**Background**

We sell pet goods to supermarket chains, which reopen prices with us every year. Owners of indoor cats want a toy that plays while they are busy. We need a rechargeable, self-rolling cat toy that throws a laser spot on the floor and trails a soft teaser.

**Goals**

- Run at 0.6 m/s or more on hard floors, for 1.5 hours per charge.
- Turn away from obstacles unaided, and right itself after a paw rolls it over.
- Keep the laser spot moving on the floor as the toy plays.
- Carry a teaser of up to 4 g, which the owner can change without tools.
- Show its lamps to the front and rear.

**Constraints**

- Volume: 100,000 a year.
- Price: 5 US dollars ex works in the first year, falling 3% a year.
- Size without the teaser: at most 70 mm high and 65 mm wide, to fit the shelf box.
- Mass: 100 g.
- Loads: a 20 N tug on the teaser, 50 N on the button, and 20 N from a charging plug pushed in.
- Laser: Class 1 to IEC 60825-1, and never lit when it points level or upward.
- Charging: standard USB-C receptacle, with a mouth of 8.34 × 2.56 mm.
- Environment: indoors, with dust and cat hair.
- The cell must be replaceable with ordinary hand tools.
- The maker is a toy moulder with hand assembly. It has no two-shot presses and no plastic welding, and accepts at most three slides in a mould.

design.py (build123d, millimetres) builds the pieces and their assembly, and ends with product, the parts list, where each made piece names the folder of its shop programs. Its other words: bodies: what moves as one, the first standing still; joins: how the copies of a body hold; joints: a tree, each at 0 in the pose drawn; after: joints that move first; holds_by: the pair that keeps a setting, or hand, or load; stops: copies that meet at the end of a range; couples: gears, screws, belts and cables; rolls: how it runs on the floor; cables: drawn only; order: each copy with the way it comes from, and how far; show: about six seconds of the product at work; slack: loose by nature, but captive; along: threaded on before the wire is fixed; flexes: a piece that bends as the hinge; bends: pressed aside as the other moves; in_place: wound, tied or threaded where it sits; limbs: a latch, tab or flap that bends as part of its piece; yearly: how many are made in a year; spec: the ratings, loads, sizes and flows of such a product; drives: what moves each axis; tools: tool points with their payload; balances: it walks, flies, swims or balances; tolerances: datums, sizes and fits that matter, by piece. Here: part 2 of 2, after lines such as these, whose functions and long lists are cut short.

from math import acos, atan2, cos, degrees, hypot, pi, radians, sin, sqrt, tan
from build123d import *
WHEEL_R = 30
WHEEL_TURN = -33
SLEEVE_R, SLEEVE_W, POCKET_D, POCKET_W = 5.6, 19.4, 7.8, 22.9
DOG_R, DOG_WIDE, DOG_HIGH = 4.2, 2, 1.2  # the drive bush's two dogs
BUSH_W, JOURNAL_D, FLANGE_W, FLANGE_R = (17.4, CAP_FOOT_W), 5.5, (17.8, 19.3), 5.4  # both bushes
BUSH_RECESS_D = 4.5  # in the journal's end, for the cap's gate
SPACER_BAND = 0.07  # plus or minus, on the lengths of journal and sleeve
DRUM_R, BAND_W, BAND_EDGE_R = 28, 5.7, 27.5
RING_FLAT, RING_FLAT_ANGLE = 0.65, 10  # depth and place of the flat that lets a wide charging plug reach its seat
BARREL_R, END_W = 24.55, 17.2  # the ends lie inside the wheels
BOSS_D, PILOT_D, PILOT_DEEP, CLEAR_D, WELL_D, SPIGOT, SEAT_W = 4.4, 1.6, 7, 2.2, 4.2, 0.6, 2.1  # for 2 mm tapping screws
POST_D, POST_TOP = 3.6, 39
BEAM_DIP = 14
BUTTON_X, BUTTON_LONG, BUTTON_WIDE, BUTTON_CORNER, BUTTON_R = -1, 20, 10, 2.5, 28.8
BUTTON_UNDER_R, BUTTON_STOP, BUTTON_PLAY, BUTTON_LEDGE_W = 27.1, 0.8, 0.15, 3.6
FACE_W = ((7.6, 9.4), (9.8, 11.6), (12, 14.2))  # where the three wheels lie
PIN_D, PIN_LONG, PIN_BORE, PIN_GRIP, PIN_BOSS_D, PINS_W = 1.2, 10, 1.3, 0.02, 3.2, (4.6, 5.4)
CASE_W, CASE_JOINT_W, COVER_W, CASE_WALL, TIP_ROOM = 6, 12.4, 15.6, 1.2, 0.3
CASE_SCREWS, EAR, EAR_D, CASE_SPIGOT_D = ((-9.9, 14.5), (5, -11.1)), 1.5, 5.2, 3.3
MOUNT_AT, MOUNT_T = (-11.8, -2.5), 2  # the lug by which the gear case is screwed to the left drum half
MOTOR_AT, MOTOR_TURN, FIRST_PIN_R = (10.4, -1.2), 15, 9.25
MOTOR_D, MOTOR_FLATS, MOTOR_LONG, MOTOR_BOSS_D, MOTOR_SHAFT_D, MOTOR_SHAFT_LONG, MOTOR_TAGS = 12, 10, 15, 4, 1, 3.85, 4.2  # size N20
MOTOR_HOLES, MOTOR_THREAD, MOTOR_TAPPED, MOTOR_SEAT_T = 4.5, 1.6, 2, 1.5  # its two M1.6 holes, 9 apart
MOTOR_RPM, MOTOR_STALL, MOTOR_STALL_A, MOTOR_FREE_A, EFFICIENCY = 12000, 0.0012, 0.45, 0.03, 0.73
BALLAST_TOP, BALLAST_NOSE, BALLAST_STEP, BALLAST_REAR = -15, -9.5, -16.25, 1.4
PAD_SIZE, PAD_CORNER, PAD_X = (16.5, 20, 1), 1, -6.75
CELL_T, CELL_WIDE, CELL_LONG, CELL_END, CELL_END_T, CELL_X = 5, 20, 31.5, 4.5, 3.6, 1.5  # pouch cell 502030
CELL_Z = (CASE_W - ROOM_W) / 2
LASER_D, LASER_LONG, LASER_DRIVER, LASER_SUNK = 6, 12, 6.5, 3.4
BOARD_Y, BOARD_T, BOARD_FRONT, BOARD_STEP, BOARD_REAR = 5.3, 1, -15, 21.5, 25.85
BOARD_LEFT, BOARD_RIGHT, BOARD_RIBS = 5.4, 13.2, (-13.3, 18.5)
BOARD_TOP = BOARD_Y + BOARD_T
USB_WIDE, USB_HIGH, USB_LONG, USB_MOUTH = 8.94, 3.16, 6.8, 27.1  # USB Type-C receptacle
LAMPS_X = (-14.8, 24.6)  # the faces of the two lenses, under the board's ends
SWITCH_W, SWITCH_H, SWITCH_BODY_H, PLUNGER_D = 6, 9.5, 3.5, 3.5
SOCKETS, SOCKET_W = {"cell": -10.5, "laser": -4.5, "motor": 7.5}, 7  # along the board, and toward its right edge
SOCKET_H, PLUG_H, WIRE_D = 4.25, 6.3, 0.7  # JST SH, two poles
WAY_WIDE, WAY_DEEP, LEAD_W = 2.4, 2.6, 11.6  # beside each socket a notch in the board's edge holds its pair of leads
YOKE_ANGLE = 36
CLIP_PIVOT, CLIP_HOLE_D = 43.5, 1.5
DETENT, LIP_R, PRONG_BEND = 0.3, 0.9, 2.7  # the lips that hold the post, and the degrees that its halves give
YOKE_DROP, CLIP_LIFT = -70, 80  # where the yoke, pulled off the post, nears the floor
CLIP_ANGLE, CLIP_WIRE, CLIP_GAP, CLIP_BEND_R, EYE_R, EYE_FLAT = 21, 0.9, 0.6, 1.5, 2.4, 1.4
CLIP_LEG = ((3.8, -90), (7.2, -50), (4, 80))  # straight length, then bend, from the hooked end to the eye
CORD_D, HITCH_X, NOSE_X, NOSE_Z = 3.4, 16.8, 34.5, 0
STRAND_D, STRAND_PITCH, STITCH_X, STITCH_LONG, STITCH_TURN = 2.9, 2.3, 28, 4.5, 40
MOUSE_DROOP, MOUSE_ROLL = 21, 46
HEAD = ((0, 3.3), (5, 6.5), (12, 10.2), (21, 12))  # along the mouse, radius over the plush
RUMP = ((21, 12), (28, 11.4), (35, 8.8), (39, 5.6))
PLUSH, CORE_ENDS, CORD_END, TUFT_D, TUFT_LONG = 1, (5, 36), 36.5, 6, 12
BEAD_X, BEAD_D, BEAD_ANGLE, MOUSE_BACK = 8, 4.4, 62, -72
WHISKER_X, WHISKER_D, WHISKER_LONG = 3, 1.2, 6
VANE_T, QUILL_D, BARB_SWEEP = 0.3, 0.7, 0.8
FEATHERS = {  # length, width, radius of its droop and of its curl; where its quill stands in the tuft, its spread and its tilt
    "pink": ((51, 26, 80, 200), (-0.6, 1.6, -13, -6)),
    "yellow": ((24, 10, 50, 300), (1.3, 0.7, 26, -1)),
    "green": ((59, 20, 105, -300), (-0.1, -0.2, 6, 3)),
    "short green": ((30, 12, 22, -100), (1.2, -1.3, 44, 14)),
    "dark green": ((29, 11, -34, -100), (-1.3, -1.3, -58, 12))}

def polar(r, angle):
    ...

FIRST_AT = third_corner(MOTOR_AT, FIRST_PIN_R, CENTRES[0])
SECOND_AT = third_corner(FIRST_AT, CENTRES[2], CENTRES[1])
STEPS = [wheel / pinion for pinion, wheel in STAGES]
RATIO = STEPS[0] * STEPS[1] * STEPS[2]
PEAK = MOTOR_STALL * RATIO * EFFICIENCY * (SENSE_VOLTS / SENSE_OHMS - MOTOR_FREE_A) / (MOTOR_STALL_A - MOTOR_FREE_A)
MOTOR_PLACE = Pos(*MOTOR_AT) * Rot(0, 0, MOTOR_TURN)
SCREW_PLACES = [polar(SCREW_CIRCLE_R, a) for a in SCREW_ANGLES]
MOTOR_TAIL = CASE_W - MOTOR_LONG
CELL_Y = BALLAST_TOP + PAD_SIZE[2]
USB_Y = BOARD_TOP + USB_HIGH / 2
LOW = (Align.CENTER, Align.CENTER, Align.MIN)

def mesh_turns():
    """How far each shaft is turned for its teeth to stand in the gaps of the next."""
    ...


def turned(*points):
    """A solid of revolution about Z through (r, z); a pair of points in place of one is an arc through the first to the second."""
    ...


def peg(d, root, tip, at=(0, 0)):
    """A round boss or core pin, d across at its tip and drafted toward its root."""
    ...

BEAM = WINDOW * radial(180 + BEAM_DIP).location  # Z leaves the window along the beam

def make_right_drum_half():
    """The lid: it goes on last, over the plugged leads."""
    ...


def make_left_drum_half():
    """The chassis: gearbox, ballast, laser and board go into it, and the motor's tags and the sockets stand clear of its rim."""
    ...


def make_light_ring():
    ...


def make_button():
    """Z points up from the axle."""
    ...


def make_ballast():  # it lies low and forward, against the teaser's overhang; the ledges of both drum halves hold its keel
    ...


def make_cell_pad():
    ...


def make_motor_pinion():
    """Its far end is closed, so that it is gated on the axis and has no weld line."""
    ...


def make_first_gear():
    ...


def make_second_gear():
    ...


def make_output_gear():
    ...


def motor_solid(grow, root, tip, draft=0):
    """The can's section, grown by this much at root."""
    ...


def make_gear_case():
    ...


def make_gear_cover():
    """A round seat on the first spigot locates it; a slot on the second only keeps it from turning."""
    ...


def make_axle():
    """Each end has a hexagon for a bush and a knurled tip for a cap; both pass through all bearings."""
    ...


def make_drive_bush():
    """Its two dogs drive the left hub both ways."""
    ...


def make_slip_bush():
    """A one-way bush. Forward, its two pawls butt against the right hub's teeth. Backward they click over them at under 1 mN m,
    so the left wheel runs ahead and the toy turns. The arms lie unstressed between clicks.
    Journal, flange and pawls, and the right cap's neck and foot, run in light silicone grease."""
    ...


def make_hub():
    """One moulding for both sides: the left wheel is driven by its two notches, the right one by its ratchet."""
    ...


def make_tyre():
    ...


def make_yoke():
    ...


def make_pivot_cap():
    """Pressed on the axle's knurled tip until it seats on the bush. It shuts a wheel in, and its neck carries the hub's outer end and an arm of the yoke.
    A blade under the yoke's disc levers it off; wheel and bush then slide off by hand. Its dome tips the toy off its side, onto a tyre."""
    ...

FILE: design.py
# ---------------------------------------------------------------- teaser


def clip_moves():
    """The whole wire from end to end, as (straight, bend, radius)."""
    y, heading = CLIP_GAP / 2, 90
    for feed, bend in CLIP_LEG:
        y += feed * sin(radians(heading)) + CLIP_BEND_R * (1 if bend > 0 else -1) * (cos(radians(heading)) - cos(radians(heading + bend)))
        heading += bend
    throat = (EYE_R * cos(radians(heading)) + EYE_FLAT / 2 - y) / sin(radians(heading))
    feeds, bends = [f for f, _ in CLIP_LEG] + [throat], [(b, CLIP_BEND_R) for _, b in CLIP_LEG] + [(-90 - heading, EYE_R)]
    return [(f, *b) for f, b in zip(feeds + [EYE_FLAT] + feeds[::-1], bends + bends[::-1] + [(0, 0)])]


def make_clip():
    """X runs from the pivot to the eye. Its ends press on the floors of the lug's two holes."""
    with BuildPart() as clip:
        with BuildLine() as path:
            at, way = Vector(0, CLIP_GAP / 2), Vector(0, 1)
            for feed, bend, r in clip_moves():
                at = Line(at, at + way * feed) @ 1
                if bend:
                    arc = JernArc(at, way, r, bend)
                    at, way = arc @ 1, arc % 1
        with BuildSketch(Plane.XZ.offset(-CLIP_GAP / 2)):
            Circle(CLIP_WIRE / 2)
        sweep(path=path.wire())
    return clip.part


NOSE = Pos(NOSE_X, 0, NOSE_Z) * Rot(0, MOUSE_DROOP, 0)


def make_cord():
    """A braid, hitched round both sides of the clip's eye, laid back in three strands and knotted at the mouse's nose; in the clip's frame."""
    r = CORD_D / 2
    knot = (NOSE * Pos(-2.3, 0, 0)).position
    with BuildPart() as cord:
        with Locations(knot):
            Sphere(r + 0.7)
        for side, sag in ((-1, 2), (0, 1.5), (1, 2)):
            with BuildLine() as strand:
                ThreePointArc((HITCH_X + 0.6, side * STRAND_PITCH, -2.2), (25.5, side * STRAND_PITCH, -sag), knot + Vector(-0.4 * abs(side), side * 0.6, 0))
            with BuildSketch(Plane(strand.line @ 0, z_dir=strand.line % 0)):
                Circle(STRAND_D / 2)
            sweep(path=strand.line)
        for side in (-1, 1):
            with Locations(Pos(HITCH_X, side * 2.95, 0) * Rot(0, 0, side * 12) * Rot(0, 90, 0)):
                Torus(r + 0.65, r + 0.2)
        with Locations(NOSE * Pos(-2, 0, 0) * Rot(0, 90, 0)):
            Cylinder(r - 0.1, CORD_END + 2, align=LOW)  # it runs through the core, and the quills are whipped on its end
    return cord.part


def mouse_line(rows, under):
    """The outline of the head or the rump as (r, z), this far under the plush's surface."""
    points = []
    for k, (z, r) in enumerate(rows):
        a, b = rows[max(k - 1, 0)], rows[min(k + 1, len(rows) - 1)]
        slope = 0 if (z, r) == RUMP[0] else (b[1] - a[1]) / (b[0] - a[0])
        points.append((r - under * hypot(1, slope), z))
    return points


def mouse_solid(rows, under):
    line = mouse_line(rows, under)
    with BuildPart() as solid:
        with BuildSketch(Plane.XZ):
            with BuildLine():
                Spline(*line)
                Polyline(line[-1], (0, line[-1][1]), (0, line[0][1]), line[0])
            make_face()
        revolve(axis=Axis.Z)
    return solid.part


def make_mouse_core():  # Z runs from nose to tail
    with BuildPart() as core:
        add([mouse_solid(HEAD, PLUSH), mouse_solid(RUMP, PLUSH)])
        add(peg(WHEEL_R, *CORE_ENDS), mode=Mode.INTERSECT)
        seat = RUMP[-1][0] - TUFT_LONG  # the tuft's binding bears here like a knot
        add([peg(CORD_D - 0.2, CORE_ENDS[0], seat), peg(TUFT_D + 0.05, CORE_ENDS[1], seat)], mode=Mode.SUBTRACT)
    return core.part


def plush(rows):
    with BuildPart() as cover:
        add(mouse_solid(rows, 0))
        add(mouse_solid(rows, PLUSH), mode=Mode.SUBTRACT)
    return cover.part


def make_head_plush():
    return plush(HEAD)


def make_rump_plush():
    return plush(RUMP)


# ---------------------------------------------------------------- board


def board_outline():
    """Seen from above: X to the rear, Y toward the right wheel."""
    with BuildSketch() as outline:
        Polygon((BOARD_FRONT, -BOARD_LEFT), (BOARD_REAR, -BOARD_LEFT), (BOARD_REAR, BOARD_LEFT), (BOARD_STEP, BOARD_LEFT), (BOARD_STEP, BOARD_RIGHT), (BOARD_FRONT, BOARD_RIGHT), align=None)
        fillet([v for v in outline.vertices() if (round(v.X, 2), round(v.Y, 2)) != (BOARD_STEP, BOARD_LEFT)], 1)
        with Locations(*[(x, BOARD_RIGHT) for x in SOCKETS.values()]):
            RectangleRounded(WAY_WIDE, 2 * WAY_DEEP, 0.6, mode=Mode.SUBTRACT)
        with Locations((FIRST_AT[0], -BOARD_LEFT)):  # room for the first gear pin's boss
            RectangleRounded(PIN_BOSS_D + 1, 2 * (BOARD_LEFT - PINS_W[0] + 1.1), 0.6, mode=Mode.SUBTRACT)
    return outline.sketch


USB_LEGS = [(USB_MOUTH - back, side * 4.32) for back in (2.6, 6.4) for side in (-1, 1)]


def make_board():
    with BuildPart() as board:
        with BuildSketch():
            add(board_outline())
            with Locations(*USB_LEGS):
                SlotOverall(1.2, 0.6, mode=Mode.SUBTRACT)
        extrude(amount=BOARD_T)
    return board.part


# ---------------------------------------------------------------- bought parts


def make_motor():
    """Front face on z = 0, the can below it."""
    with BuildPart() as motor:
        add(motor_solid(0, 0, -MOTOR_LONG))
        chamfer(motor.faces().sort_by(Axis.Z)[-1].edges(), 0.3)
        Cylinder(MOTOR_BOSS_D / 2, 0.7, align=LOW)
        with Locations((0, 0, -MOTOR_LONG - 1.1)):
            Cylinder(MOTOR_BOSS_D / 2, 1.1, align=LOW)
        with Locations(*[(side * MOTOR_TAGS, 0, -MOTOR_LONG - 1.6) for side in (-1, 1)]):
            Box(0.3, 1.5, 1.6, align=LOW)
        Cylinder(MOTOR_SHAFT_D / 2 + 0.02, 2 * MOTOR_LONG - 2, mode=Mode.SUBTRACT)
        with GridLocations(2 * MOTOR_HOLES, 0, 2, 1):
            Cylinder(MOTOR_THREAD / 2, 2 * MOTOR_TAPPED, mode=Mode.SUBTRACT)
    return motor.part


def make_motor_shaft():
    with BuildPart() as shaft:
        with Locations((0, 0, 1.05 - MOTOR_LONG)):
            Cylinder(MOTOR_SHAFT_D / 2, MOTOR_LONG + MOTOR_SHAFT_LONG - 1.05, align=LOW)
        chamfer(shaft.edges().group_by(Axis.Z)[-1], 0.15)
    return shaft.part


def make_laser():
    """The lens on z = 0, the beam along +z."""
    r = LASER_D / 2
    with BuildPart() as laser:
        add(turned((0, -1), (1.2, -1), (1.2, 0), (r - 0.3, 0), (r, -0.3), (r, -8.7), (r - 0.4, -8.7), (r - 0.4, -9.7), (r, -9.7), (r, -LASER_LONG), (0, -LASER_LONG)))
        with Locations((0, 0, -LASER_LONG - LASER_DRIVER)):
            Box(6.7, 0.8, LASER_DRIVER, align=LOW)
        with Locations((0, 0.9, -LASER_LONG - LASER_DRIVER / 2)):
            Box(3, 1, 1.5)
    return laser.part


def make_cell():
    """The lower face on z = 0, the protection board and the leads at -x."""
    with BuildPart() as cell:
        with Locations((CELL_END / 2, 0, 0)):
            Box(CELL_LONG - CELL_END, CELL_WIDE, CELL_T, align=LOW)
        fillet(cell.edges().filter_by(Axis.X), 0.3 * CELL_T)
        fillet(cell.faces().sort_by(Axis.X)[-1].edges(), 0.12 * CELL_T)
        with Locations(((CELL_END - CELL_LONG) / 2, 0, CELL_T / 2)):
            Box(CELL_END, CELL_WIDE - 1.5, CELL_END_T)
    return cell.part


def make_switch():
    side = SWITCH_W / 2
    with BuildPart() as switch:
        Box(SWITCH_W, SWITCH_W, SWITCH_BODY_H - 0.4, align=LOW)
        with Locations((0, 0, SWITCH_BODY_H - 0.2)):
            Box(SWITCH_W - 0.3, SWITCH_W - 0.3, 0.4)  # the steel cover
        with Locations((0, 0, SWITCH_BODY_H)):
            with GridLocations(0.76 * SWITCH_W, 0.76 * SWITCH_W, 2, 2):
                Cylinder(0.07 * SWITCH_W, 0.2, align=LOW)  # the pegs that rivet it on
            Cylinder(PLUNGER_D / 2 + 0.1, 2.6, mode=Mode.SUBTRACT)
        for y in (-2.25, 2.25):
            with BuildSketch(Plane.XZ.offset(y)):
                Polygon((side - 0.3, 1), (side + 0.4, 1), (side + 0.4, 0), (side + 1.5, 0), (side + 1.5, 0.3), (side + 0.7, 0.3), (side + 0.7, 1.3), (side - 0.3, 1.3), align=None)
                mirror(about=Plane.YZ)
            extrude(amount=0.35, both=True)
    return switch.part


def make_switch_plunger():
    with BuildPart() as plunger:
        with Locations((0, 0, SWITCH_BODY_H - 0.8)):
            Cylinder(PLUNGER_D / 2, SWITCH_H - SWITCH_BODY_H + 0.8, align=LOW)
        chamfer(plunger.faces().sort_by(Axis.Z)[-1].edges(), 0.15)
    return plunger.part


def make_usb_socket():
    """The mouth on x = 0, facing +x; it takes a USB Type-C plug, 8.25 x 2.4."""
    with BuildPart() as socket:
        with BuildSketch(Plane.YZ) as shell:
            with Locations((0, USB_HIGH / 2)):
                RectangleRounded(USB_WIDE, USB_HIGH, 1.3)
        extrude(amount=-USB_LONG)
        with BuildSketch(Plane.YZ):
            with Locations((0, USB_HIGH / 2)):
                RectangleRounded(8.34, 2.56, 1.1)
        extrude(amount=-6.2, mode=Mode.SUBTRACT)
        with Locations((-4, 0, USB_HIGH / 2)):
            Box(4.6, 6.69, 0.7)
        with Locations(*[(x - USB_MOUTH, y, -0.9) for x, y in USB_LEGS]):
            Box(0.8, 0.28, 2.3, align=LOW)
    return socket.part


def make_lead_socket():
    with BuildPart() as socket:
        Box(4, 2.9, SOCKET_H, align=LOW)
        with Locations((0, 0, 1.2)):
            Box(3, 1.7, SOCKET_H, align=LOW, mode=Mode.SUBTRACT)
        with Locations((0, 1, 1.2)):
            Box(0.8, 1, SOCKET_H, align=LOW, mode=Mode.SUBTRACT)  # keyway
    return socket.part


def make_lead_plug():
    with BuildPart() as plug:
        with Locations((0, 0, 1.3)):
            Box(3.02, 1.72, SOCKET_H - 1.3, align=LOW)
        with Locations((0, 1, 1.8)):
            Box(0.7, 0.7, SOCKET_H - 1.8, align=LOW)  # key
        with Locations((0, 0, SOCKET_H)):
            Box(4, 2.8, PLUG_H - SOCKET_H, align=LOW)
    return plug.part


def make_lamp():
    """A side-view LED, soldered by its face on z = 0; it shines along +x from x = 0."""
    with BuildPart() as lamp:
        with Locations((-1.4, 0, 0)):
            Box(1.2, 3, 1, align=LOW)
        with Locations((-0.4, 0, 0.1)):
            Box(0.8, 2, 0.8, align=LOW)  # lens
    return lamp.part


def make_tapping_screw(long):
    with BuildPart() as screw:
        add(turned((0, -long), (0.2, -long), (1, 1.6 - long), (1, 0), (1.9, 0), (1.9, 0.95), ((1.72, 1.4), (1.3, 1.65)), (0, 1.65)))
        with Locations((0, 0, 1.65)):
            for turn in (0, 90):
                Box(2, 0.45, 1.8, rotation=(0, 0, turn), mode=Mode.SUBTRACT)
    return screw.part


def make_motor_screw():
    r, long = MOTOR_THREAD / 2, 3
    with BuildPart() as screw:
        add(turned((0, -long), (r - 0.2, -long), (r, 0.2 - long), (r, 0), (2 * r, 0), (2 * r, 0.55), ((1.42, 1), (1, 1.3)), (0, 1.3)))
        with Locations((0, 0, 1.3)):
            for turn in (0, 90):
                Box(1.6, 0.4, 1.6, rotation=(0, 0, turn), mode=Mode.SUBTRACT)
    return screw.part


def make_gear_pin():
    with BuildPart() as pin:
        Cylinder(PIN_D / 2, PIN_LONG, align=LOW)
        chamfer(pin.edges().filter_by(GeomType.CIRCLE), 0.1 * PIN_D)
    return pin.part


def make_eye():
    with BuildPart() as eye:
        add(turned((0, 0), (BEAD_D / 2, 0), ((BEAD_D * 0.32, 1.15), (0, 1.7))))
    return eye.part


def make_stitch(long):
    with BuildPart() as stitch:
        with Locations((0, 0, WHISKER_D / 2 - 0.1)):
            Cylinder(WHISKER_D / 2, long, rotation=(90, 0, 0))
        fillet(stitch.edges().filter_by(GeomType.CIRCLE), WHISKER_D / 3)
    return stitch.part


def make_feather(name):
    """The quill starts at the origin along +X, droops toward -Y and curls toward +Z; the vane is cut into locks of barbs."""
    long, wide, droop, curl = FEATHERS[name][0]
    steps = 2 * round(long / 2.4)

    def bent(x, y):
        return (droop + y) * sin(x / droop), (droop + y) * cos(x / droop) - droop

    edge = [(2.5, 0.25)]
    for k in range(1, steps):
        reach = wide / 2 * sin(pi * (k / steps) ** 0.75) ** 0.55 * (1 + 0.08 * sin(1.2 * k) if k % 2 else 0.66)
        edge.append((2.5 + (long - 5) * k / steps + BARB_SWEEP * reach, reach))
    vane = [bent(x, -y) for x, y in edge] + [bent(long, 0)] + [bent(x, y) for x, y in edge[::-1]]
    stations = [0, *(3 + 0.8 * (long - 3) * k / 8 for k in range(9))]
    quill = [bent(x, -QUILL_D / 2) for x in stations] + [bent(x, QUILL_D / 2) for x in stations[::-1]]
    with BuildPart() as feather:
        for outline, thick in ((vane, VANE_T), (quill, QUILL_D)):
            with BuildPart():
                with BuildSketch():
                    Polygon(*outline, align=None)
                extrude(amount=wide, both=True)
                with BuildSketch(Plane.XZ):
                    with Locations((0, curl)):
                        Circle(abs(curl) + thick / 2)
                        Circle(abs(curl) - thick / 2, mode=Mode.SUBTRACT)
                extrude(amount=long, both=True, mode=Mode.INTERSECT)
    return feather.part


def quill_place(name):
    y, z, spread, tilt = FEATHERS[name][1]
    return Pos(RUMP[-1][0] - 0.8, y, z) * Rot(0, 0, spread) * Rot(0, tilt, 0)


def make_tuft_binding():
    """The quills, laid round the cord's end, wound with thread and glued; X runs from the mouse's nose to its tail."""
    with BuildPart() as binding:
        with Locations(Pos(RUMP[-1][0] - TUFT_LONG, 0, 0) * Rot(0, 90, 0)):
            Cylinder(TUFT_D / 2, TUFT_LONG, align=LOW)
            Cylinder(CORD_D / 2 - 0.1, CORD_END + TUFT_LONG - RUMP[-1][0], align=LOW, mode=Mode.SUBTRACT)
        for name in FEATHERS:
            with Locations(quill_place(name) * Rot(0, 90, 0)):
                Box(QUILL_D + 0.02, QUILL_D + 0.02, 3, align=LOW, mode=Mode.SUBTRACT)
    return binding.part


# ---------------------------------------------------------------- places

CENTRE = Pos(0, 0, WHEEL_R)
DRUM = CENTRE * Rot(90, 0, 0)
AXLE = DRUM * Rot(0, 0, WHEEL_TURN)
FLIP = Rot(180, 0, 0)
SIDES = (AXLE, AXLE * FLIP)
RING = DRUM * Rot(0, 0, RING_FLAT_ANGLE)
TURNS = mesh_turns()
ON_BOARD = CENTRE * Pos(0, 0, BOARD_TOP)
SOCKET_PLACES = {name: ON_BOARD * Pos(x, SOCKET_W) for name, x in SOCKETS.items()}
YOKE = CENTRE * Rot(0, -YOKE_ANGLE, 0)
CLIP = YOKE * Pos(CLIP_PIVOT, 0, 0) * Rot(0, YOKE_ANGLE - CLIP_ANGLE, 0)
MOUSE = CLIP * NOSE * Rot(MOUSE_ROLL, 0, 0)
ALONG_MOUSE = MOUSE * Rot(0, 90, 0)


def on_head(along, side):
    """A place on the left or right of the head's plush, this far from the nose; Z stands out of it."""
    out = Vector(*polar(1, MOUSE_BACK + side * BEAD_ANGLE), 0)
    face = max((f for f in mouse_solid(HEAD, 0).faces() if f.geom_type != GeomType.PLANE), key=lambda f: f.area)
    at, normal = max(face.find_intersection_points(Axis((0, 0, along), out)), key=lambda p: p[0].dot(out))
    return ALONG_MOUSE * Plane(at, x_dir=out.cross(Vector(0, 0, 1)), z_dir=normal).location


def on_cord(cord):
    """The place on top of the strands where a stitch holds them together."""
    at, normal = max(cord.find_intersection_points(Axis((STITCH_X, 0, 0), (0, 0, 1))), key=lambda p: p[0].Z)
    return CLIP * Plane(at, x_dir=Vector(0, 1, 0).cross(normal), z_dir=normal).location * Rot(0, 0, STITCH_TURN)


if __name__ == "__main__":
    ring, hub, tyre, pin, lamp = make_light_ring(), make_hub(), make_tyre(), make_gear_pin(), make_lamp()
    cap, motor_screw, whisker, cord = make_pivot_cap(), make_motor_screw(), make_stitch(WHISKER_LONG), make_cord()
    drum_screw, case_screw, socket, plug, eye = make_tapping_screw(8), make_tapping_screw(6), make_lead_socket(), make_lead_plug(), make_eye()
    assembly = Compound(children=[
        DRUM * make_right_drum_half(),  # Right drum half-1
        DRUM * make_left_drum_half(),  # Left drum half-1
        *[DRUM * Pos(*at, -SEAT_W) * FLIP * drum_screw for at in SCREW_PLACES],  # Drum screw
        *[side * ring for side in (RING, RING * FLIP)],  # Light ring
        CENTRE * make_button(),  # Button-1
        DRUM * make_ballast(),  # Ballast-1
        CENTRE * Pos(PAD_X, -CELL_Z, BALLAST_TOP) * make_cell_pad(),  # Cell pad-1
        CENTRE * Pos(CELL_X, -CELL_Z, CELL_Y) * make_cell(),  # Cell-1
        DRUM * BEAM * Pos(0, 0, -LASER_SUNK) * make_laser(),  # Laser module-1
        CENTRE * Pos(0, 0, BOARD_Y) * make_board(),  # Board-1
        ON_BOARD * Pos(BUTTON_X, 0) * make_switch(),  # Switch-1
        ON_BOARD * Pos(BUTTON_X, 0) * make_switch_plunger(),  # Switch plunger-1
        ON_BOARD * Pos(USB_MOUTH, 0) * make_usb_socket(),  # USB socket-1
        *[CENTRE * Pos(x, 0, BOARD_Y) * turn * lamp for x, turn in zip(LAMPS_X, (Rot(0, 180, 0), FLIP))],  # Lamp
        *[place * socket for place in SOCKET_PLACES.values()],  # Lead socket
        *[place * plug for place in SOCKET_PLACES.values()],  # Lead plug
        DRUM * make_gear_case(),  # Gear case-1
        DRUM * make_gear_cover(),  # Gear cover-1
        *[DRUM * Pos(*at, CASE_JOINT_W + EAR) * case_screw for at in CASE_SCREWS],  # Case screw
        DRUM * Pos(*MOUNT_AT, CASE_JOINT_W - MOUNT_T) * FLIP * case_screw,  # Case screw-3
        *[DRUM * Pos(*at, foot) * pin for at, foot in zip((FIRST_AT, SECOND_AT), PINS_W)],  # Gear pin
        DRUM * MOTOR_PLACE * Pos(0, 0, CASE_W) * make_motor(),  # Motor-1
        *[DRUM * MOTOR_PLACE * Pos(x, 0, CASE_W + MOTOR_SEAT_T) * motor_screw for x in (-MOTOR_HOLES, MOTOR_HOLES)],  # Motor screw
        DRUM * Pos(*MOTOR_AT, CASE_W) * make_motor_shaft(),  # Motor shaft-1
        DRUM * Pos(*MOTOR_AT) * Rot(0, 0, TURNS[0]) * make_motor_pinion(),  # Motor pinion-1
        DRUM * Pos(*FIRST_AT) * Rot(0, 0, TURNS[1]) * make_first_gear(),  # First gear-1
        DRUM * Pos(*SECOND_AT) * Rot(0, 0, TURNS[2]) * make_second_gear(),  # Second gear-1
        DRUM * make_output_gear(),  # Output gear-1
        AXLE * make_axle(),  # Axle-1
        SIDES[0] * make_drive_bush(),  # Drive bush-1
        SIDES[1] * make_slip_bush(),  # Slip bush-1
        *[side * hub for side in SIDES],  # Hub
        *[side * tyre for side in SIDES],  # Tyre
        YOKE * make_yoke(),  # Yoke-1
        *[side * cap for side in SIDES],  # Pivot cap
        CLIP * make_clip(),  # Clip-1
        CLIP * cord,  # Cord-1
        on_cord(cord) * make_stitch(STITCH_LONG),  # Cord stitch-1
        ALONG_MOUSE * make_mouse_core(),  # Mouse core-1
        ALONG_MOUSE * make_head_plush(),  # Head plush-1
        ALONG_MOUSE * make_rump_plush(),  # Rump plush-1
        *[on_head(BEAD_X, side) * eye for side in (-1, 1)],  # Eye
        *[on_head(WHISKER_X, side) * whisker for side in (-1, 1)],  # Whisker
        MOUSE * make_tuft_binding(),  # Tuft binding-1
        MOUSE * quill_place("pink") * make_feather("pink"),  # Pink feather-1
        MOUSE * quill_place("yellow") * make_feather("yellow"),  # Yellow feather-1
        MOUSE * quill_place("green") * make_feather("green"),  # Green feather-1
        MOUSE * quill_place("short green") * make_feather("short green"),  # Short green feather-1
        MOUSE * quill_place("dark green") * make_feather("dark green"),  # Dark green feather-1
    ])

MINT, WHITE = "#a3cfae plastic", "#f1f1ef plastic"
MOTOR = "small brushed DC motor N20, 3.7 V, 12000 rpm, 0.45 A and 1.2 mN m stalled, knurled shaft"
SWITCH = "tactile switch 6 x 6 x 9.5, surface mount, 3.5 N"
TUFT = "tuft of dyed feathers, bound at the quills"


def made(name, material, finish, **more):
    return {name: {"folder": name.lower().replace(" ", "_"), "material": material, "finish": finish, **more}}


def bought(name, what, material, finish, grams, **more):
    return {name: {"bought": what, "material": material, "finish": finish, "grams": grams, **more}}


def at(x, y, z):
    """A point of the drum's frame, in the product's."""
    return [x, -z, WHEEL_R + y]


def way(x, y, z):
    return [x, -z, y]


def copies(piece, count):
    return [f"{piece}-{k + 1}" for k in range(count)]


LEFT, RIGHT, UP, DOWN = way(0, 0, 1), way(0, 0, -1), way(0, 1, 0), way(0, -1, 0)
FRONT, REAR = way(-1, 0, 0), way(1, 0, 0)
TO_TAIL = list((MOUSE * Pos(1, 0, 0)).position - MOUSE.position)
TO_NOSE = [-v for v in TO_TAIL]
FEATHER_COPIES = [f"{name.capitalize()} feather-1" for name in FEATHERS]


def prong(name, side):
    """One half of the post, as it bends toward the other."""
    x, y = polar(DRUM_R + 2.4, YOKE_ANGLE)
    box = [[x, y - POST_D, min(0, side * POST_D)], [POST_TOP, POST_TOP, max(0, side * POST_D)]]
    return {"name": f"{name} prong", "of": f"{name.capitalize()} drum half-1", "box": box, "at": at(x, y, side * POST_D / 4), "axis": way(*polar(side, YOKE_ANGLE + 90), 0), "range": [0, PRONG_BEND]}


def up_and_over(socket, pole):
    """Up through the notch in the board's edge, and down into the plug."""
    x, top, r = SOCKETS[socket] + pole / 2, BOARD_TOP + PLUG_H, (LEAD_W - SOCKET_W) / 2
    return [["drum", at(x, BOARD_Y, -LEAD_W), UP], ["drum", at(x, top, -LEAD_W), UP], ["drum", at(x, top + r, r - LEAD_W), LEFT], ["drum", at(x, top, -SOCKET_W), DOWN]]


def motor_lead(pole):
    tag = (MOTOR_PLACE * Pos(pole * MOTOR_TAGS, 0, MOTOR_TAIL - 1.6)).position
    return [["drum", at(*tag), way(-0.8 * pole, 0.5, -0.3)], *up_and_over("motor", pole)]


def laser_lead(pole):
    tail = (BEAM * Pos(pole, 0, -LASER_SUNK - LASER_LONG - LASER_DRIVER)).position
    x, y = SOCKETS["laser"] + pole / 2, BOARD_Y - 2.3
    return [["drum", at(*tail), way(*polar(1, BEAM_DIP), 0)], ["drum", at(x, y, -3.5), RIGHT], ["drum", at(x, y, 2.3 - LEAD_W), RIGHT], *up_and_over("laser", pole)]


def cell_lead(pole):
    return [["drum", at(CELL_X - (CELL_LONG - CELL_END) / 2 + pole / 2, CELL_Y + (CELL_T + CELL_END_T) / 2, -LEAD_W), UP], *up_and_over("cell", pole)]


product = {
    "name": "Self-rolling laser cat toy",
    "yearly": 100000,
    "pieces": {
        **made("Right drum half", "PC", "clear"),
        **made("Left drum half", "PC", "clear"),
        **made("Light ring", "ABS", "#e2492f plastic"),
        **made("Button", "ABS", MINT),
        **made("Ballast", "sintered steel", "blackened steel"),
        **made("Cell pad", "foam", "white foam"),
        **made("Board", "FR4", "green"),
        **made("Gear case", "ABS", WHITE),
        **made("Gear cover", "ABS", WHITE),
        **made("Motor pinion", "acetal (POM)", WHITE),
        **made("First gear", "PA6", "#e9e2c8 plastic"),
        **made("Second gear", "acetal (POM)", WHITE),
        **made("Output gear", "PA6", "#e9e2c8 plastic"),
        **made("Axle", "cold-heading steel C10C", "nickel"),
        **made("Drive bush", "acetal (POM)", WHITE),
        **made("Slip bush", "acetal (POM)", WHITE, flexible=True),
        **made("Hub", "ABS", MINT),
        **made("Tyre", "TPE", MINT),
        **made("Yoke", "ABS", WHITE),
        **made("Pivot cap", "acetal (POM)", WHITE),
        **made("Clip", "stainless spring steel 301", "stainless steel", flexible=True),
        **made("Mouse core", "foam", "white foam"),
        **made("Head plush", "fabric", "#f2f2ec fabric"),
        **made("Rump plush", "fabric", "#1455d0 fabric"),
        "Drum screw": {"bought": "TAPPING 2x8"},
        "Case screw": {"bought": "TAPPING 2x6"},
        "Gear pin": {"bought": "ISO2338 1.2x10"},
        "Motor screw": {"bought": "ISO7045 M1.6x3"},
        **bought("Motor", MOTOR, "steel", "zinc steel", 4.9,
                 threads=[{"male": False, "d": MOTOR_THREAD, "pitch": 0.35, "from": [x, 0, 0], "to": [x, 0, -MOTOR_TAPPED]} for x in (-MOTOR_HOLES, MOTOR_HOLES)]),
        **bought("Motor shaft", MOTOR, "steel", "steel", 0.1),
        **bought("Cell", "lithium polymer pouch cell 502030, 3.7 V, 250 mAh, with protection board and leads", "foil pouch, lithium polymer", "silver foil", 6.5),
        **bought("Laser module", "red laser diode module 650 nm, class 1, under 0.39 mW, 2.6 to 6 V, 30 mA, 6 x 18.5", "brass", "brass", 1.8),
        **bought("Switch", SWITCH, "pa6", "black plastic", 0.25),
        **bought("Switch plunger", SWITCH, "pom", "grey plastic", 0.1),
        **bought("USB socket", "USB-C receptacle, 6 pins, 5 V 3 A", "stainless steel", "stainless steel", 0.5),
        **bought("Lamp", "amber side-view LED, surface mount, 2 V, 5 mA, 3 x 2 x 1", "pa6", "#ffb347 plastic", 0.01),
        **bought("Lead socket", "JST SH socket, 2 poles, top entry, 1 A", "pa6", "#efe8d5 plastic", 0.06),
        **bought("Lead plug", "JST SH plug, 2 poles, keyed, 1 A", "pa6", WHITE, 0.04),
        **bought("Cord", "braided polyester cord, 3.4 mm", "fabric", "#f6a9b8 fabric", 0.3),
        **bought("Cord stitch", "stitch of white yarn, 1.2 mm", "fabric", "#f2f2ec fabric", 0.004),
        **bought("Eye", "flat-backed bead, 4.4 mm", "acrylic", "#a3123a plastic", 0.02),
        **bought("Whisker", "stitch of black yarn, 1.2 mm", "fabric", "#161616 fabric", 0.004),
        **bought("Tuft binding", TUFT, "thread and glue", "#17402a fabric", 0.15),
        **bought("Pink feather", TUFT, "feather", "#f23fb0 fabric", 0.08, flexible=True),
        **bought("Yellow feather", TUFT, "feather", "#f4e021 fabric", 0.04, flexible=True),
        **bought("Green feather", TUFT, "feather", "#1fbd72 fabric", 0.08, flexible=True),
        **bought("Short green feather", TUFT, "feather", "#2cc47e fabric", 0.04, flexible=True),
        **bought("Dark green feather", TUFT, "feather", "#1c4a2c fabric", 0.03, flexible=True),
    },
    "bodies": {
        "drum": ["Right drum half-1", "Left drum half-1"],
        "left wheel": ["Axle-1", "Output gear-1", "Drive bush-1", "Slip bush-1", "Hub-1", "Tyre-1", *copies("Pivot cap", 2)],
        "right wheel": ["Hub-2", "Tyre-2"],
        "second gear": ["Second gear-1"],
        "first gear": ["First gear-1"],
        "rotor": ["Motor shaft-1", "Motor pinion-1"],
        "button": ["Button-1", "Switch plunger-1"],
        "yoke": ["Yoke-1"],
        "clip": ["Clip-1", "Cord-1", "Cord stitch-1"],
        "mouse": ["Mouse core-1", "Head plush-1", "Rump plush-1", *copies("Eye", 2), *copies("Whisker", 2), "Tuft binding-1", *FEATHER_COPIES],
    },

    "joins": [
        ["Light ring-1", "Left drum half-1", "glue"], ["Light ring-2", "Right drum half-1", "glue"],
        ["Cell pad-1", "Ballast-1", "glue"], ["Cell-1", "Cell pad-1", "glue"],
        ["Laser module-1", "Left drum half-1", "glue"],
        ["Switch-1", "Board-1", "solder"], ["USB socket-1", "Board-1", "solder"],
        *[[lamp, "Board-1", "solder"] for lamp in copies("Lamp", 2)],
        *[[socket, "Board-1", "solder"] for socket in copies("Lead socket", 3)],
        *[[plug, socket, "press"] for plug, socket in zip(copies("Lead plug", 3), copies("Lead socket", 3))],
        *[[pin, "Gear case-1", "press"] for pin in copies("Gear pin", 2)],  # the cover backs up their other ends
        ["Motor pinion-1", "Motor shaft-1", "press"], ["Output gear-1", "Axle-1", "press"],
        *[[cap, "Axle-1", "press"] for cap in copies("Pivot cap", 2)],
        ["Tyre-1", "Hub-1", "press"], ["Tyre-2", "Hub-2", "press"],  # stretched on, over six keys, until the lip snaps behind the hub's mouth
        ["Cord-1", "Clip-1", "tie"], ["Cord stitch-1", "Cord-1", "sew"], ["Cord-1", "Tuft binding-1", "tie"], ["Cord-1", "Mouse core-1", "glue"], ["Tuft binding-1", "Mouse core-1", "glue"],
        ["Head plush-1", "Mouse core-1", "glue"], ["Rump plush-1", "Mouse core-1", "glue"], ["Head plush-1", "Rump plush-1", "sew"],
        *[[eye, "Head plush-1", "glue"] for eye in copies("Eye", 2)], *[[whisker, "Head plush-1", "sew"] for whisker in copies("Whisker", 2)],
    ],
    "joints": [
        {"name": "left wheel", "type": "hinge", "on": "drum", "moves": "left wheel", "at": at(0, 0, END_W), "axis": LEFT},
        {"name": "right wheel", "type": "hinge", "on": "left wheel", "moves": "right wheel", "at": at(0, 0, -SLEEVE_W), "axis": LEFT, "holds_by": ["Slip bush-1", "Hub-2"]},
        {"name": "second gear", "type": "hinge", "on": "drum", "moves": "second gear", "at": at(*SECOND_AT, FACE_W[1][1]), "axis": LEFT},
        {"name": "first gear", "type": "hinge", "on": "drum", "moves": "first gear", "at": at(*FIRST_AT, FACE_W[0][1]), "axis": LEFT},
        {"name": "rotor", "type": "hinge", "on": "drum", "moves": "rotor", "at": at(*MOTOR_AT, CASE_W), "axis": LEFT},
        # Of the button's stroke the switch takes 0.25; the rest is the give of the board, which hangs free under it
        {"name": "button", "type": "slide", "on": "drum", "moves": "button", "at": at(BUTTON_X, BUTTON_R, 0), "axis": DOWN, "range": [0, BUTTON_STOP]},
        # The yoke swings from the floor behind, over the top, to the floor in front. Both prongs hold it at the post, not the one alone
        {"name": "yoke", "type": "hinge", "on": "drum", "moves": "yoke", "at": at(0, 0, 0), "axis": LEFT, "range": [YOKE_DROP, 180 - 2 * YOKE_ANGLE - YOKE_DROP], "holds_by": ["Yoke-1", "right prong"],
         "after": {"left prong": PRONG_BEND, "right prong": PRONG_BEND, "clip": CLIP_LIFT}},
        {"name": "clip", "type": "hinge", "on": "yoke", "moves": "clip", "at": list(CLIP.position), "axis": LEFT, "slack": True},
        {"name": "mouse", "type": "hinge", "on": "clip", "moves": "mouse", "at": list(MOUSE.position), "axis": UP, "range": [-20, 20], "flexes": "Cord-1"},  # the cord is limp every way
    ],
    "stops": [{"joint": "button", "at": BUTTON_STOP, "between": ["Button-1", "Left drum half-1"]}],
    "bends": [["Slip bush-1", "Hub-2"]],
    "couples": [
        {"follows": "second gear", "drive": "left wheel", "ratio": -STEPS[2], "between": ["Second gear-1", "Output gear-1"]},
        {"follows": "first gear", "drive": "second gear", "ratio": -STEPS[1], "between": ["First gear-1", "Second gear-1"]},
        {"follows": "rotor", "drive": "first gear", "ratio": -STEPS[0], "between": ["Motor pinion-1", "First gear-1"]},
    ],
    "limbs": [prong("left", 1), prong("right", -1)],
    # The bridge holds the motor to 0.1 A, so the drive gives no more than 5.6 mN m; the hanging drum can react 5.8.
    "drives": [{"joint": "left wheel", "by": ["Motor-1", "Motor shaft-1"], "rated": 0.0055, "peak": round(PEAK, 4), "speed": round(0.8 * MOTOR_RPM / RATIO * 6)}],
    "rolls": {"along": FRONT, "wheels": [["left wheel", "Tyre-1"], ["left wheel", "Tyre-2"]], "driven_by": "left wheel"},
    "tools": [{"on": "Yoke-1", "at": list(CLIP.position), "payload_kg": 0.004}],
    # Rails: VBUS, 5 V at 0.13 A, from the USB-C socket to the charger; VBAT, 3.7 V, from the protected cell, 0.15 A at most; 3 V at 10 mA from regulator U4.
    # Lamps: 5 mA each from VBAT, through 330 ohms, switched by controller U2.
    # Cell: first pair of leads, to BT1. Motor: bridge B of U3, which chops at 0.1 A, second pair, from J3. Laser, 30 mA: bridge A, on a line of its own, third pair, from J4.
    # Button SW1, tilt sensor U5, the motor's current and VBUS reach controller U2. Q1 holds both bridges asleep while the toy is plugged in; so does a long press.
    # The controller eases the motor to keep the drum within 30 degrees of hanging, lights the laser only while it points 3 degrees or more below level,
    # speeds up at no more than 0.2 m/s2, backs at a third of the speed to turn, and stops after 2 s at the current limit. No lead crosses a joint.
    "cables": [{"d": WIRE_D, "finish": finish, "through": lead(pole)} for lead in (cell_lead, motor_lead, laser_lead) for pole, finish in ((-1, "red pvc"), (1, "black pvc"))],
    "order": [
        {"put": ["Left drum half-1"]},
        {"group": "motor", "steps": [{"put": ["Motor-1", "Motor shaft-1"]}]},
        {"group": "axle", "steps": [{"put": ["Axle-1"]}, {"put": ["Output gear-1"], "from": LEFT, "travel": 22}]},
        {"group": "gearbox", "steps": [
            {"put": ["Gear case-1"]}, {"put": copies("Gear pin", 2), "from": LEFT, "travel": 12}, {"put": ["@motor"], "from": RIGHT, "travel": 22},
            {"put": copies("Motor screw", 2), "from": LEFT, "travel": 12},
            {"put": ["Motor pinion-1"], "from": LEFT, "travel": 10}, {"put": ["First gear-1"], "from": LEFT, "travel": 10}, {"put": ["Second gear-1"], "from": LEFT, "travel": 10},
            {"put": ["@axle"], "from": LEFT, "travel": 45}, {"put": ["Gear cover-1"], "from": LEFT, "travel": 16}, {"put": copies("Case screw", 2), "from": LEFT, "travel": 15}]},
        {"put": ["@gearbox"], "from": RIGHT, "travel": 30},
        {"put": ["Case screw-3"], "from": RIGHT, "travel": 20},
        {"group": "weight", "steps": [{"put": ["Ballast-1"]}, {"put": ["Cell pad-1"], "from": UP, "travel": 10}, {"put": ["Cell-1"], "from": UP, "travel": 10}]},
        {"put": ["@weight"], "from": RIGHT, "travel": 45},
        {"put": ["Laser module-1"], "from": RIGHT, "travel": 15},
        {"group": "board", "steps": [{"put": ["Board-1"]}, {"put": ["Switch-1", "Switch plunger-1"], "from": UP, "travel": 10},
                                     {"put": ["USB socket-1", *copies("Lead socket", 3)], "from": UP, "travel": 10}, {"put": copies("Lamp", 2), "from": DOWN, "travel": 10}, {"put": ["Button-1"], "from": UP, "travel": 10}]},
        {"put": ["@board"], "from": RIGHT, "travel": 35},
        {"put": copies("Lead plug", 3), "from": UP, "travel": 6},  # in the open, above the rim; each pair is then laid into its notch
        {"put": ["Right drum half-1"], "from": RIGHT, "travel": 30},
        {"put": copies("Drum screw", 3), "from": RIGHT, "travel": 30},
        {"put": ["Light ring-1", "Drive bush-1"], "from": LEFT, "travel": 20},
        {"put": ["Light ring-2", "Slip bush-1"], "from": RIGHT, "travel": 20},  # the bush is greased before its wheel goes on
        {"group": "left wheel", "steps": [{"put": ["Hub-1"]}, {"put": ["Tyre-1"], "from": LEFT, "travel": 20}]},
        {"put": ["@left wheel"], "from": LEFT, "travel": 20},
        {"group": "right wheel", "steps": [{"put": ["Hub-2"]}, {"put": ["Tyre-2"], "from": RIGHT, "travel": 20}]},
        {"put": ["@right wheel"], "from": RIGHT, "travel": 20},
        {"put": ["Yoke-1"], "from": way(*polar(1, YOKE_ANGLE), 0), "travel": 45},
        {"put": ["Pivot cap-1"], "from": LEFT, "travel": 10},
        {"put": ["Pivot cap-2"], "from": RIGHT, "travel": 10},
        {"put": ["Clip-1"], "in_place": "opened"},
        {"group": "mouse", "steps": [
            {"put": ["Mouse core-1"]}, {"put": ["Head plush-1"], "from": TO_NOSE, "travel": 30}, {"put": ["Rump plush-1"], "from": TO_TAIL, "travel": 30},
            {"put": copies("Eye", 2) + copies("Whisker", 2), "from": TO_NOSE, "travel": 20}, {"put": ["Tuft binding-1", *FEATHER_COPIES], "from": TO_TAIL, "travel": 20}]},
        {"put": ["Cord-1"], "in_place": "tied"},
        {"put": ["Cord stitch-1"], "from": UP, "travel": 10},
        {"put": ["@mouse"], "from": TO_TAIL, "travel": 40},
    ],
    # The lengths of the hub's sleeve and of the bush's journal set a wheel's end room
    "tolerances": {"Hub": {"datums": [[0, FLANGE_R, SLEEVE_W]], "features": [{"at": [0, (JOURNAL_D + POCKET_D) / 4, POCKET_W], "place": SPACER_BAND}]},
                   **{bush: {"datums": [[0, DOG_R, FLANGE_W[1]]], "features": [{"at": [0, (BUSH_RECESS_D + JOURNAL_D) / 4, BUSH_W[1]], "place": SPACER_BAND}]} for bush in ("Drive bush", "Slip bush")}},
    "balances": True,  # no controller balances it: it stands on two wheels of one axis because the ballast hangs below the axle
    "show": [
        {"move": {"button": BUTTON_STOP}, "seconds": 0.3}, {"light": True, "move": {"button": 0}, "seconds": 0.3},
        {"move": {"left wheel": 360, "clip": 22, "mouse": 18}, "seconds": 1.2}, {"move": {"left wheel": 180, "right wheel": 180, "clip": -25, "mouse": -18}, "seconds": 1},
        {"move": {"left wheel": 540, "clip": CLIP_LIFT, "mouse": 12, "left prong": PRONG_BEND, "right prong": PRONG_BEND}, "seconds": 1.2},
        {"move": {"yoke": YOKE_DROP, "mouse": -12}, "seconds": 0.7},
        {"move": {"left wheel": 360, "right wheel": 360, "yoke": 0, "mouse": 0}, "seconds": 1.2}, {"move": {"clip": 0, "left prong": 0, "right prong": 0}, "seconds": 0.5}],
    "spec": {"grams": 100, "volts": 3.7, "watts": 0.56, "run_hours": 1.5,
             "loads": [{"on": "Yoke-1", "newtons": 20, "way": way(*polar(1, YOKE_ANGLE), 0), "at": list(CLIP.position)},  # a tug on the teaser
                       {"on": "Clip-1", "newtons": 20, "way": way(*polar(1, CLIP_ANGLE), 0), "at": list((CLIP * Pos(HITCH_X, 0, 0)).position)},
                       {"on": "Button-1", "newtons": 50, "way": DOWN, "at": at(BUTTON_X, BUTTON_R, 0)},
                       {"on": "USB socket-1", "newtons": 20, "way": FRONT, "at": at(USB_MOUTH, USB_Y, 0)}]},
}
